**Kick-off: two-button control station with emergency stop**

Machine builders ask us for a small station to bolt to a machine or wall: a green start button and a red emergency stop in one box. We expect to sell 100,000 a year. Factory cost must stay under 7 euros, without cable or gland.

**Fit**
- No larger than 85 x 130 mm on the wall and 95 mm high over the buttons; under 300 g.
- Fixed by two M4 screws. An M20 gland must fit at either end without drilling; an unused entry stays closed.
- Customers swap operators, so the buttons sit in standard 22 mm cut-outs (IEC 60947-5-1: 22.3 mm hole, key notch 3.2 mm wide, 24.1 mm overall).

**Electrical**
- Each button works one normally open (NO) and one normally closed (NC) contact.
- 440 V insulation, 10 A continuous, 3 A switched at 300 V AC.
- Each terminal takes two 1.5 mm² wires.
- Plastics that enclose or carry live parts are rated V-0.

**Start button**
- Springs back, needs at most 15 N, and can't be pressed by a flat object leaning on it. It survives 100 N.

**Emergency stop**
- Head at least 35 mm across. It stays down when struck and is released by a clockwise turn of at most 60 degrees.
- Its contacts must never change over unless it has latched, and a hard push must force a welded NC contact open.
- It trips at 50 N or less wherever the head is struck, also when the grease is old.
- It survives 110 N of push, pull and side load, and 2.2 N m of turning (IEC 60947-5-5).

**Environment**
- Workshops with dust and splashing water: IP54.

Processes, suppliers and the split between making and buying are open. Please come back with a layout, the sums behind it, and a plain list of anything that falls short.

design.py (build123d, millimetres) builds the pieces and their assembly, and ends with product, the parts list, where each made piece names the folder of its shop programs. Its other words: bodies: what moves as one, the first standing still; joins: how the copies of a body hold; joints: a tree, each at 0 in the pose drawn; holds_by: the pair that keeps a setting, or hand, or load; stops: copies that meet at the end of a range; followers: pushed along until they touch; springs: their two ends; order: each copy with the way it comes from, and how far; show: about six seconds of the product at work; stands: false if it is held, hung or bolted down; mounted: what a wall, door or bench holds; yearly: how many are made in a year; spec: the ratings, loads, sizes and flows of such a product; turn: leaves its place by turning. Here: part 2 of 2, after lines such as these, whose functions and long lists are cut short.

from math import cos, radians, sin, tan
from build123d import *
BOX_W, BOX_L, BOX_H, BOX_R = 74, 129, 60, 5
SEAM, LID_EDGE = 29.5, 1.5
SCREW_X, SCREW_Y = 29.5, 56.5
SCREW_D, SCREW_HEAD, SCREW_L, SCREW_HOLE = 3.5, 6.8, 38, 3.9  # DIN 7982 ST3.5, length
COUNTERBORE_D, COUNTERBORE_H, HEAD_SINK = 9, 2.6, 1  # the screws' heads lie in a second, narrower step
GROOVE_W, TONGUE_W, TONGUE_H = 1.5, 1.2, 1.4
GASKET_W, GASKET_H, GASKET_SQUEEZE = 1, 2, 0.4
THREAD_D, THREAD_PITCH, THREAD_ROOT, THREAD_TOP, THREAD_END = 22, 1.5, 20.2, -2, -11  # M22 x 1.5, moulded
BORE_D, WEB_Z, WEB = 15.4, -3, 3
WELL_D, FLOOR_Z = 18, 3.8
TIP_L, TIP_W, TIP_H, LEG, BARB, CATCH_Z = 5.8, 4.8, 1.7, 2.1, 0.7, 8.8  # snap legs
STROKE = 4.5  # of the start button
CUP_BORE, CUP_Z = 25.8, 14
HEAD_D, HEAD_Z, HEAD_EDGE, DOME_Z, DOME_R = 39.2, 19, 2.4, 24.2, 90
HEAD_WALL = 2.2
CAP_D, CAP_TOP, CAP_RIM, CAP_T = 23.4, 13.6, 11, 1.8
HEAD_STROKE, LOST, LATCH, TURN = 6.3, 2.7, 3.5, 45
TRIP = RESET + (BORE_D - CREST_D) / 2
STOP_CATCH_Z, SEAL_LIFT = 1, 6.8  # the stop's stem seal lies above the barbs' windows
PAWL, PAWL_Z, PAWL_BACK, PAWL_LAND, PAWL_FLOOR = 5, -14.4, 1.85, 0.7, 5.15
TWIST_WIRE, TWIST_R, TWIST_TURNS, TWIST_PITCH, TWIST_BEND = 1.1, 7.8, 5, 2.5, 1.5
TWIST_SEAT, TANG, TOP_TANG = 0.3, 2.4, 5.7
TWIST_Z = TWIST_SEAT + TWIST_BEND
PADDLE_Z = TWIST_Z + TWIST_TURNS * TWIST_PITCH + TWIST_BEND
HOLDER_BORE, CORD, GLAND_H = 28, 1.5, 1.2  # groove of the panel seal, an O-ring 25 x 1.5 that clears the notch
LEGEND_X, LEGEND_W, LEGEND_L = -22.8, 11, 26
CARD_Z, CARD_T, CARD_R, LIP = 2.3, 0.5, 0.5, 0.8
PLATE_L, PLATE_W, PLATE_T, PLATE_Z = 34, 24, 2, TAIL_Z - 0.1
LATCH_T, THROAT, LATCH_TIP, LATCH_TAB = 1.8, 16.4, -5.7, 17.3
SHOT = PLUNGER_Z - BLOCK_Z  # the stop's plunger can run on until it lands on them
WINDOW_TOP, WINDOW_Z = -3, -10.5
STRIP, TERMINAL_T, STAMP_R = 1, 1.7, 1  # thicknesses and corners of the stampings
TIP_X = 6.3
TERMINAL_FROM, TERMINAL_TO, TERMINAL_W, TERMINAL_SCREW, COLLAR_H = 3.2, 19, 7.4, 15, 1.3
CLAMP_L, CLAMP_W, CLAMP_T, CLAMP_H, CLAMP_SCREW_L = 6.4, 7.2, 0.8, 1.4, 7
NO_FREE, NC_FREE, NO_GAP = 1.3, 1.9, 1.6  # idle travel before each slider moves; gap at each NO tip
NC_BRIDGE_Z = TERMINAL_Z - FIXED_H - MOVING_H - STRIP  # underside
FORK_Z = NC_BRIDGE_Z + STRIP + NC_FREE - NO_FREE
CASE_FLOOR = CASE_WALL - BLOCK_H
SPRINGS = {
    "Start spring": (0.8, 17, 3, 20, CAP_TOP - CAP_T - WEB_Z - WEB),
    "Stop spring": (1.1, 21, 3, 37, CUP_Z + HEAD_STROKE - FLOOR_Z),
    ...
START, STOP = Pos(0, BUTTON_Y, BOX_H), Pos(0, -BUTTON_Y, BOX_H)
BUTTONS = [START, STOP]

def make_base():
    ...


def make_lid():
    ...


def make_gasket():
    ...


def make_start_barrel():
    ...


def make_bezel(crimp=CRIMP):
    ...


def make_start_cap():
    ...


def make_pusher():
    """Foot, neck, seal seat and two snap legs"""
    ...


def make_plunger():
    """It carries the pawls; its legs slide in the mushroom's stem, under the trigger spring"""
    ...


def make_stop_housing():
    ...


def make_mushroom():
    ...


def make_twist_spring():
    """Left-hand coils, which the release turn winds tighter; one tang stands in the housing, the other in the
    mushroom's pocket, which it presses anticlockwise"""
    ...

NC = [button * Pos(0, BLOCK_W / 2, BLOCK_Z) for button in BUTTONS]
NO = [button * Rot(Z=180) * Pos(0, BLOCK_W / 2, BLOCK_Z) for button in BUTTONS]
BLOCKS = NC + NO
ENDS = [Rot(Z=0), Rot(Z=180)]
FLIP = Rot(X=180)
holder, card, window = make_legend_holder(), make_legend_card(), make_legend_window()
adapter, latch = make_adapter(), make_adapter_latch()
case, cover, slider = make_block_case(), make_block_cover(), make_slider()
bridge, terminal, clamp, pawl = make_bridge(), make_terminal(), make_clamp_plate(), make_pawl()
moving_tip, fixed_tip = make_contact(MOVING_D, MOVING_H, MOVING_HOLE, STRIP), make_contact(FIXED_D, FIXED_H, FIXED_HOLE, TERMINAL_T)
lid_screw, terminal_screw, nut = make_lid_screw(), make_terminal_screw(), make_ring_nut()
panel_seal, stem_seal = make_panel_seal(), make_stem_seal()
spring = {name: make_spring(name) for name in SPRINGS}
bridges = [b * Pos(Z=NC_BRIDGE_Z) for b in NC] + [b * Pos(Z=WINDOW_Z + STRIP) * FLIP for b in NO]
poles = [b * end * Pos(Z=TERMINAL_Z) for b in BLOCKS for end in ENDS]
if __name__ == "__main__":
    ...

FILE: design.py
    assembly = Compound(children=[
        Pos() * make_base(),  # Base-1
        Pos() * make_lid(),  # Lid-1
        Pos(Z=SEAM + TONGUE_H - GASKET_SQUEEZE) * make_gasket(),  # Gasket-1
        *[p * Pos(Z=BOX_H - COUNTERBORE_H - HEAD_SINK) * Rot(Z=45) * lid_screw for p in GridLocations(2 * SCREW_X, 2 * SCREW_Y, 2, 2)],  # Lid screw
        *[b * holder for b in BUTTONS],  # Legend holder
        *[b * Pos(LEGEND_X, 0, CARD_Z) * card for b in BUTTONS],  # Legend card
        *[b * Pos(LEGEND_X, 0, CARD_Z + CARD_T) * window for b in BUTTONS],  # Legend window
        *[b * Pos(Z=GLAND_H / 2) * panel_seal for b in BUTTONS],  # Panel seal
        *[b * stem_seal for b in (START, STOP * Pos(Z=SEAL_LIFT))],  # Stem seal
        *[b * nut for b in BUTTONS],  # Ring nut
        *[b * adapter for b in BUTTONS],  # Adapter
        *[b * end * latch for b, end in zip(BUTTONS, ENDS)],  # Adapter latch
        START * make_start_barrel(),  # Start barrel-1
        START * make_bezel(),  # Bezel-1
        START * make_start_cap(),  # Start cap-1
        START * make_pusher(),  # Pusher-1
        START * Pos(Z=WEB_Z + WEB) * spring["Start spring"],  # Start spring-1
        STOP * make_stop_housing(),  # Stop housing-1
        STOP * make_mushroom(),  # Mushroom-1
        STOP * make_plunger(),  # Plunger-1
        *[STOP * end * pawl for end in ENDS],  # Pawl
        STOP * Pos(-PAWL_FLOOR, 0, PAWL_Z) * Rot(Y=90) * spring["Detent spring"],  # Detent spring-1
        STOP * Pos(Z=FLOOR_Z) * spring["Stop spring"],  # Stop spring-1
        STOP * Pos(Z=STOP_CATCH_Z + TIP_H) * spring["Trigger spring"],  # Trigger spring-1
        STOP * Pos(Z=TWIST_Z) * make_twist_spring(),  # Twist spring-1
        *[b * case for b in BLOCKS],  # Block case
        *[b * cover for b in BLOCKS],  # Block cover
        *[b * Pos(Z=NO_FREE - NC_FREE) * slider for b in NC],  # NC slider
        *[b * slider for b in NO],  # NO slider
        *[b * Pos(Z=CASE_FLOOR) * spring["NC spring"] for b in NC],  # NC spring
        *[b * Pos(Z=CASE_FLOOR) * spring["NO spring"] for b in NO],  # NO spring
        *[b * Pos(Z=WINDOW_Z + STRIP) * spring["Pressure spring"] for b in NO],  # Pressure spring
        *[b * bridge for b in bridges],  # Bridge
        *[b * end * Pos(TIP_X, 0, STRIP) * moving_tip for b in bridges for end in ENDS],  # Moving contact
        *[p * terminal for p in poles],  # Terminal
        *[p * Pos(TIP_X, 0) * FLIP * fixed_tip for p in poles[:4]],  # Fixed contact
        *[p * Pos(TIP_X, 0, TERMINAL_T) * fixed_tip for p in poles[4:]],  # Fixed contact
        *[p * Pos(TERMINAL_SCREW, 0, -CLAMP_H) * FLIP * clamp for p in poles],  # Clamp plate
        *[p * Pos(TERMINAL_SCREW, 0, -CLAMP_H) * FLIP * terminal_screw for p in poles],  # Terminal screw
    ])


def copies(name, *numbers):
    return [f"{name}-{n}" for n in numbers]


def made(name, material, finish, folder=None, **more):
    return {name: {"folder": folder or name.lower().replace(" ", "_"), "material": material, "finish": finish, **more}}


def point(place, x=0, y=0, z=0):
    return list((place * Pos(x, y, z)).position)


def put(names, way, travel=15, **more):
    return {"put": names, "from": way, "travel": travel, **more}

ABOVE, BELOW = [0, 0, 1], [0, 0, -1]
STAINLESS, WET = "stainless spring steel 301", ("Start spring", "Stop spring")  # they lie outside the stem seals
COMBINATION = {"bought": "terminal screw M3 x 7 with captive ribbed clamp washer", "material": "steel", "finish": "zinc steel"}

# The four contact blocks: 1 and 2 are NC, 3 and 4 NO; the odd ones belong to the start button
# An NC bridge lies loose in its slider's fork, which drives it open; the two count as one body
# The covers are welded ultrasonically; each case's energy director is drawn as moulded, in the cover that it melts into
bodies, joins, joints, stops, followers, springs, order = {}, [], [], [], [], [], []
for n, block in enumerate(BLOCKS, 1):
    closed, k = n <= 2, (n - 1) % 2 + 1
    kind, button, foot = "NC" if closed else "NO", ("start", "stop")[k - 1], ("Pusher-1", "Plunger-1")[k - 1]
    body, slider_copy, case_copy, bridge_copy = f"{button} {kind}", f"{kind} slider-{k}", f"Block case-{n}", f"Bridge-{n}"
    pair = 2 * n - 1, 2 * n
    moving, fixed, terminals = copies("Moving contact", *pair), copies("Fixed contact", *pair), copies("Terminal", *pair)
    travel, side = (STROKE, SHOT)[k - 1] - (NC_FREE if closed else NO_FREE), [0, -1 if closed else 1, 0]
    bodies[body] = [slider_copy]
    bodies.setdefault(body if closed else f"{button} bridge", []).extend([bridge_copy, *moving])
    joints.append({"name": body, "type": "slide", "on": "box", "moves": body, "at": point(block), "axis": BELOW, "range": [0, travel]})
    followers.append({"joint": body, "between": [slider_copy, foot], "toward": -1})
    springs.append({"copy": f"{kind} spring-{k}", "from": ["box", point(block, z=CASE_FLOOR)], "to": [body, point(block, z=NC_BRIDGE_Z if closed else FORK_Z)]})
    joins += [[case_copy, f"Adapter-{k}", "snap"], [f"Block cover-{n}", case_copy, "weld"],
              *[[tip, bridge_copy, "stake"] for tip in moving], *[[tip, terminal, "stake"] for tip, terminal in zip(fixed, terminals)]]
    stops.append({"joint": body, "at": 0, "between": [moving[0], fixed[0]] if closed else [slider_copy, case_copy]})
    if closed:
        load = [put([bridge_copy], BELOW), put(moving, ABOVE), put([slider_copy], ABOVE)]
    else:
        joints.append({"name": f"{button} bridge", "type": "slide", "on": "box", "moves": f"{button} bridge", "at": point(block, z=WINDOW_Z),
                       "axis": BELOW, "range": [0, NO_GAP]})
        stops.append({"joint": f"{button} bridge", "at": NO_GAP, "between": [moving[0], fixed[0]]})
        followers.append({"joint": f"{button} bridge", "between": [bridge_copy, slider_copy], "toward": 1})
        springs.append({"copy": f"Pressure spring-{k}", "from": [body, point(block, z=WINDOW_TOP)], "to": [f"{button} bridge", point(block, z=WINDOW_Z + STRIP)]})
        load = [put([bridge_copy], BELOW), put(moving, BELOW), {"put": [slider_copy], "path": [[0, 0, -4.2], [15, 0, 0]]}, put([f"Pressure spring-{k}"], [1, 0, 0])]
    order += [{"group": f"slider {n}", "steps": load}]
    order += [{"group": f"pole {p}", "steps": [put([f"Terminal-{p}"], ABOVE), put([f"Fixed contact-{p}"], BELOW if closed else ABOVE),
                                              put([f"Clamp plate-{p}", f"Terminal screw-{p}"], BELOW)]} for p in pair]
    order += [{"group": f"block {n}", "steps": [put([case_copy], ABOVE), *[put([f"@pole {p}"], side) for p in pair], put([f"@slider {n}"], side),
                                               put([f"{kind} spring-{k}"], side), put([f"Block cover-{n}"], side)]}]

product = {
    "name": "Two-button control station with emergency stop",
    "yearly": 100000,
    "pieces": {
        **made("Base", "ABS V0", "#3a3c3b plastic"),
        **made("Lid", "ABS V0", "#e4e2ea plastic"),
        **made("Gasket", "rubber EPDM", "black rubber"),
        **made("Legend holder", "ABS", "#262626 plastic"),
        **made("Legend card", "card", "#f0e8ee paper", flexible=True),
        **made("Legend window", "PET", "clear", flexible=True),
        **made("Start barrel", "PA6-GF30 V0", "black plastic"),
        **made("Bezel", "aluminium 5052-H32", "aluminium", set=True),
        **made("Start cap", "PC", "#148062 plastic"),
        **made("Pusher", "acetal (POM)", "white plastic"),
        **made("Stop housing", "PA6-GF30 V0", "#e8a010 plastic"),
        **made("Mushroom", "PC", "#dc2c2c plastic"),
        **made("Plunger", "acetal (POM)", "white plastic"),
        **made("Pawl", "acetal (POM)", "grey plastic"),
        **made("Stem seal", "silicone", "black rubber"),
        **made("Twist spring", STAINLESS, "steel", flexible=True),
        **{name: made(name, STAINLESS if name in WET else "spring steel", "steel")[name] for name in SPRINGS},
        **made("Adapter", "PA6-GF30 V0", "black plastic"),
        **made("Adapter latch", "acetal (POM)", "yellow plastic"),
        **made("Block case", "PC V0", "dark grey plastic"),
        **made("Block cover", "PC V0", "clear"),
        **made("NC slider", "PBT-GF30 V0", "red plastic", "slider"),
        **made("NO slider", "PBT-GF30 V0", "green plastic", "slider"),
        **made("Bridge", "brass C260", "brass"),
        **made("Terminal", "brass C260", "brass", threads=[{"male": False, "d": 3, "pitch": 0.5, "from": [TERMINAL_SCREW, 0, 0], "to": [TERMINAL_SCREW, 0, TERMINAL_T + COLLAR_H]}]),
        "Moving contact": {"bought": "silver contact rivet 4 x 1, shank 2 x 2, 10 A, as headed over", "material": "copper", "finish": "silver", "grams": 0.16},
        "Fixed contact": {"bought": "silver contact rivet 5 x 1.5, shank 2.5 x 3, 20 A, as headed over", "material": "copper", "finish": "silver", "grams": 0.38},
        "Terminal screw": {**COMBINATION, "grams": 0.65, "threads": [{"male": True, "d": 3, "pitch": 0.5, "from": [0, 0, -CLAMP_H], "to": [0, 0, -CLAMP_SCREW_L]}]},
        "Clamp plate": {**COMBINATION, "grams": 0.27},
        "Lid screw": {"bought": "countersunk tapping screw DIN 7982 ST3.5 x 38, cross recess and slot", "material": "steel", "finish": "zinc steel", "grams": 2.4,
                      "threads": [{"male": True, "d": SCREW_D, "pitch": -1.3, "from": [0, 0, -2], "to": [0, 0, -SCREW_L]}]},
        "Ring nut": {"bought": "nylon ring nut M22x1.5, 6 slots, 30 x 7", "material": "PA6", "finish": "black plastic", "grams": 2.3},
        "Panel seal": {"bought": "ORING 25x1.5"},
    },
    "bodies": {"box": ["Base-1"], "start": ["Start cap-1", "Pusher-1", "Stem seal-1"], "stop": ["Plunger-1"], "head": ["Mushroom-1", "Stem seal-2"],
               "pawl 1": ["Pawl-1"], "pawl 2": ["Pawl-2"], **bodies},
    "joins": [["Start cap-1", "Pusher-1", "snap"], ["Bezel-1", "Start barrel-1", "crimp"], ["Gasket-1", "Lid-1", "press"],
              ["Adapter latch-1", "Start barrel-1", "snap"], ["Adapter latch-2", "Stop housing-1", "snap"],
              *[[f"Legend window-{n}", f"Legend holder-{n}", "snap"] for n in (1, 2)], *joins],
    "joints": [
        {"name": "start", "type": "slide", "on": "box", "moves": "start", "at": point(START), "axis": BELOW, "range": [0, STROKE]},
        {"name": "stop", "type": "turn-slide", "on": "box", "moves": "stop", "at": point(STOP), "axis": BELOW,
         "range": {"slide": [0, SHOT], "turn": [0, TURN]}, "holds_by": ["Pawl-1", "Stop housing-1"]},  # both greased pawls latch
        {"name": "trigger", "type": "slide", "on": "stop", "moves": "head", "at": point(STOP), "axis": BELOW, "range": [0, LOST]},
        *[{"name": f"pawl {n}", "type": "slide", "on": "stop", "moves": f"pawl {n}", "at": point(STOP, z=PAWL_Z), "axis": [way, 0, 0],
           "range": [0, TRIP]} for n, way in ((1, -1), (2, 1))], *joints],
    "stops": [{"joint": "start", "at": 0, "between": ["Pusher-1", "Start barrel-1"]},
              {"joint": "start", "at": STROKE, "between": ["Start cap-1", "Start barrel-1"]},
              {"joint": "stop.slide", "at": 0, "between": ["Plunger-1", "Stop housing-1"]},
              {"joint": "stop.slide", "at": SHOT, "between": ["Plunger-1", "Block case-2"]},  # a blow ends on the housing, at HEAD_STROKE
              *[{"joint": "stop.turn", "at": at, "between": ["Mushroom-1", "Stop housing-1"]} for at in (0, TURN)],
              *[{"joint": "trigger", "at": at, "between": ["Mushroom-1", "Plunger-1"]} for at in (0, LOST)],
              *stops],
    "followers": [{"joint": f"pawl {n}", "between": [f"Pawl-{n}", "Stop housing-1"], "toward": -1} for n in (1, 2)] + followers,

    "springs": [
        {"copy": "Start spring-1", "from": ["box", point(START, z=WEB_Z + WEB)], "to": ["start", point(START, z=CAP_TOP - CAP_T)]},
        {"copy": "Stop spring-1", "from": ["box", point(STOP, z=FLOOR_Z)], "to": ["head", point(STOP, z=CUP_Z + HEAD_STROKE)]},
        {"copy": "Trigger spring-1", "from": ["stop", point(STOP, z=STOP_CATCH_Z + TIP_H)], "to": ["head", point(STOP, z=DOME_Z - HEAD_WALL)]},
        {"copy": "Twist spring-1", "from": ["box", point(STOP, TWIST_R, TWIST_BEND, TWIST_SEAT - TANG)],
         "to": ["head", point(STOP, TWIST_R, -TWIST_BEND, PADDLE_Z + TOP_TANG)]},
        {"copy": "Detent spring-1", "from": ["pawl 2", point(STOP, -PAWL_FLOOR, 0, PAWL_Z)], "to": ["pawl 1", point(STOP, PAWL_FLOOR, 0, PAWL_Z)]},
        *springs],
    "order": [
        *order,
        {"group": "start operator", "steps": [put(["Start barrel-1"], ABOVE), put(["Bezel-1"], ABOVE), put(["Pusher-1"], BELOW, 35), put(["Stem seal-1"], ABOVE),
                                              put(["Start spring-1"], ABOVE, 20), put(["Start cap-1"], ABOVE)]},
        {"group": "latch", "steps": [put(["Plunger-1"], ABOVE), put(["Pawl-1"], [1, 0, 0]), put(["Detent spring-1"], [-1, 0, 0]), put(["Pawl-2"], [-1, 0, 0])]},
        {"group": "head", "steps": [put(["Mushroom-1"], ABOVE), put(["Stem seal-2"], BELOW, 20), put(["Trigger spring-1"], BELOW, 30)]},
        # 3 above its seat the head's pocket already holds the tang, and its arcs still pass over the lugs:
        # there it is turned a quarter turn clockwise, which winds the twist spring up, and then pressed home
        {"group": "stop operator", "steps": [put(["Stop housing-1"], ABOVE), put(["@latch"], BELOW, 35, turn={"at": point(STOP), "axis": BELOW, "angle": TURN}),
                                             put(["Twist spring-1"], ABOVE, 20), put(["Stop spring-1"], ABOVE), put(["@head"], ABOVE, 35)]},
        {"group": "top", "steps": [put(["Lid-1"], ABOVE), *[put(copies(name, 1, 2), ABOVE) for name in ("Legend holder", "Legend card", "Legend window", "Panel seal")],
                                   put(["@start operator"], ABOVE, 30), put(["@stop operator"], ABOVE, 30),
                                   *[put([f"Ring nut-{n}"], BELOW, 30, lead=THREAD_PITCH, at=point(b)) for n, b in enumerate(BUTTONS, 1)],
                                   put(copies("Adapter", 1, 2), BELOW, 20),
                                   *[{"put": [f"Adapter latch-{n}"], "path": [[0, way * (PLATE_W / 2 - LATCH_TIP + 0.2), 0], [0, 0, -20]]}
                                     for n, way in ((1, 1), (2, -1))],
                                   *[put([f"@block {n}"], BELOW, 20) for n in (1, 2, 3, 4)], put(["Gasket-1"], BELOW, 30)]},
        put(["Base-1"], ABOVE), put(["@top"], ABOVE, 40), put(copies("Lid screw", 1, 2, 3, 4), ABOVE, 45)],
    "show": [{"move": {"start": STROKE}, "seconds": 0.7}, {"move": {"start": 0}, "seconds": 0.7},
             {"move": {"trigger": LOST}, "seconds": 0.4}, {"move": {"stop.slide": TRIP}, "seconds": 0.2},
             {"move": {"stop.slide": TRIP + LOST, "trigger": 0}, "seconds": 0.2}, {"move": {"stop.slide": LATCH}, "seconds": 0.8},
             {"move": {"stop.turn": TURN}, "seconds": 1.3}, {"move": {"stop.slide": 0}, "seconds": 0.6}, {"move": {"stop.turn": 0}, "seconds": 0.9}],
    "stands": False, "mounted": ["Base-1"],  # screwed down in use; the fitter brings wall screws, gland, cable and the circuit's 10 A fuse

    "spec": {"size": [BOX_W, BOX_L, BOX_H + DOME_Z], "grams": 270, "ip": 54,
             "volts": 440,  # insulation; the contacts carry 10 A and switch 3 A at 300 V
             "loads": [{"joint": "stop.slide", "newtons": 110}, {"joint": "stop.turn", "newton_metres": 2.2},  # IEC 60947-5-5: push, turn, pull, side
                       *[{"on": "Mushroom-1", "newtons": 110, "way": way} for way in (ABOVE, [1, 0, 0])],
                       {"joint": "start", "newtons": 100}]},
}
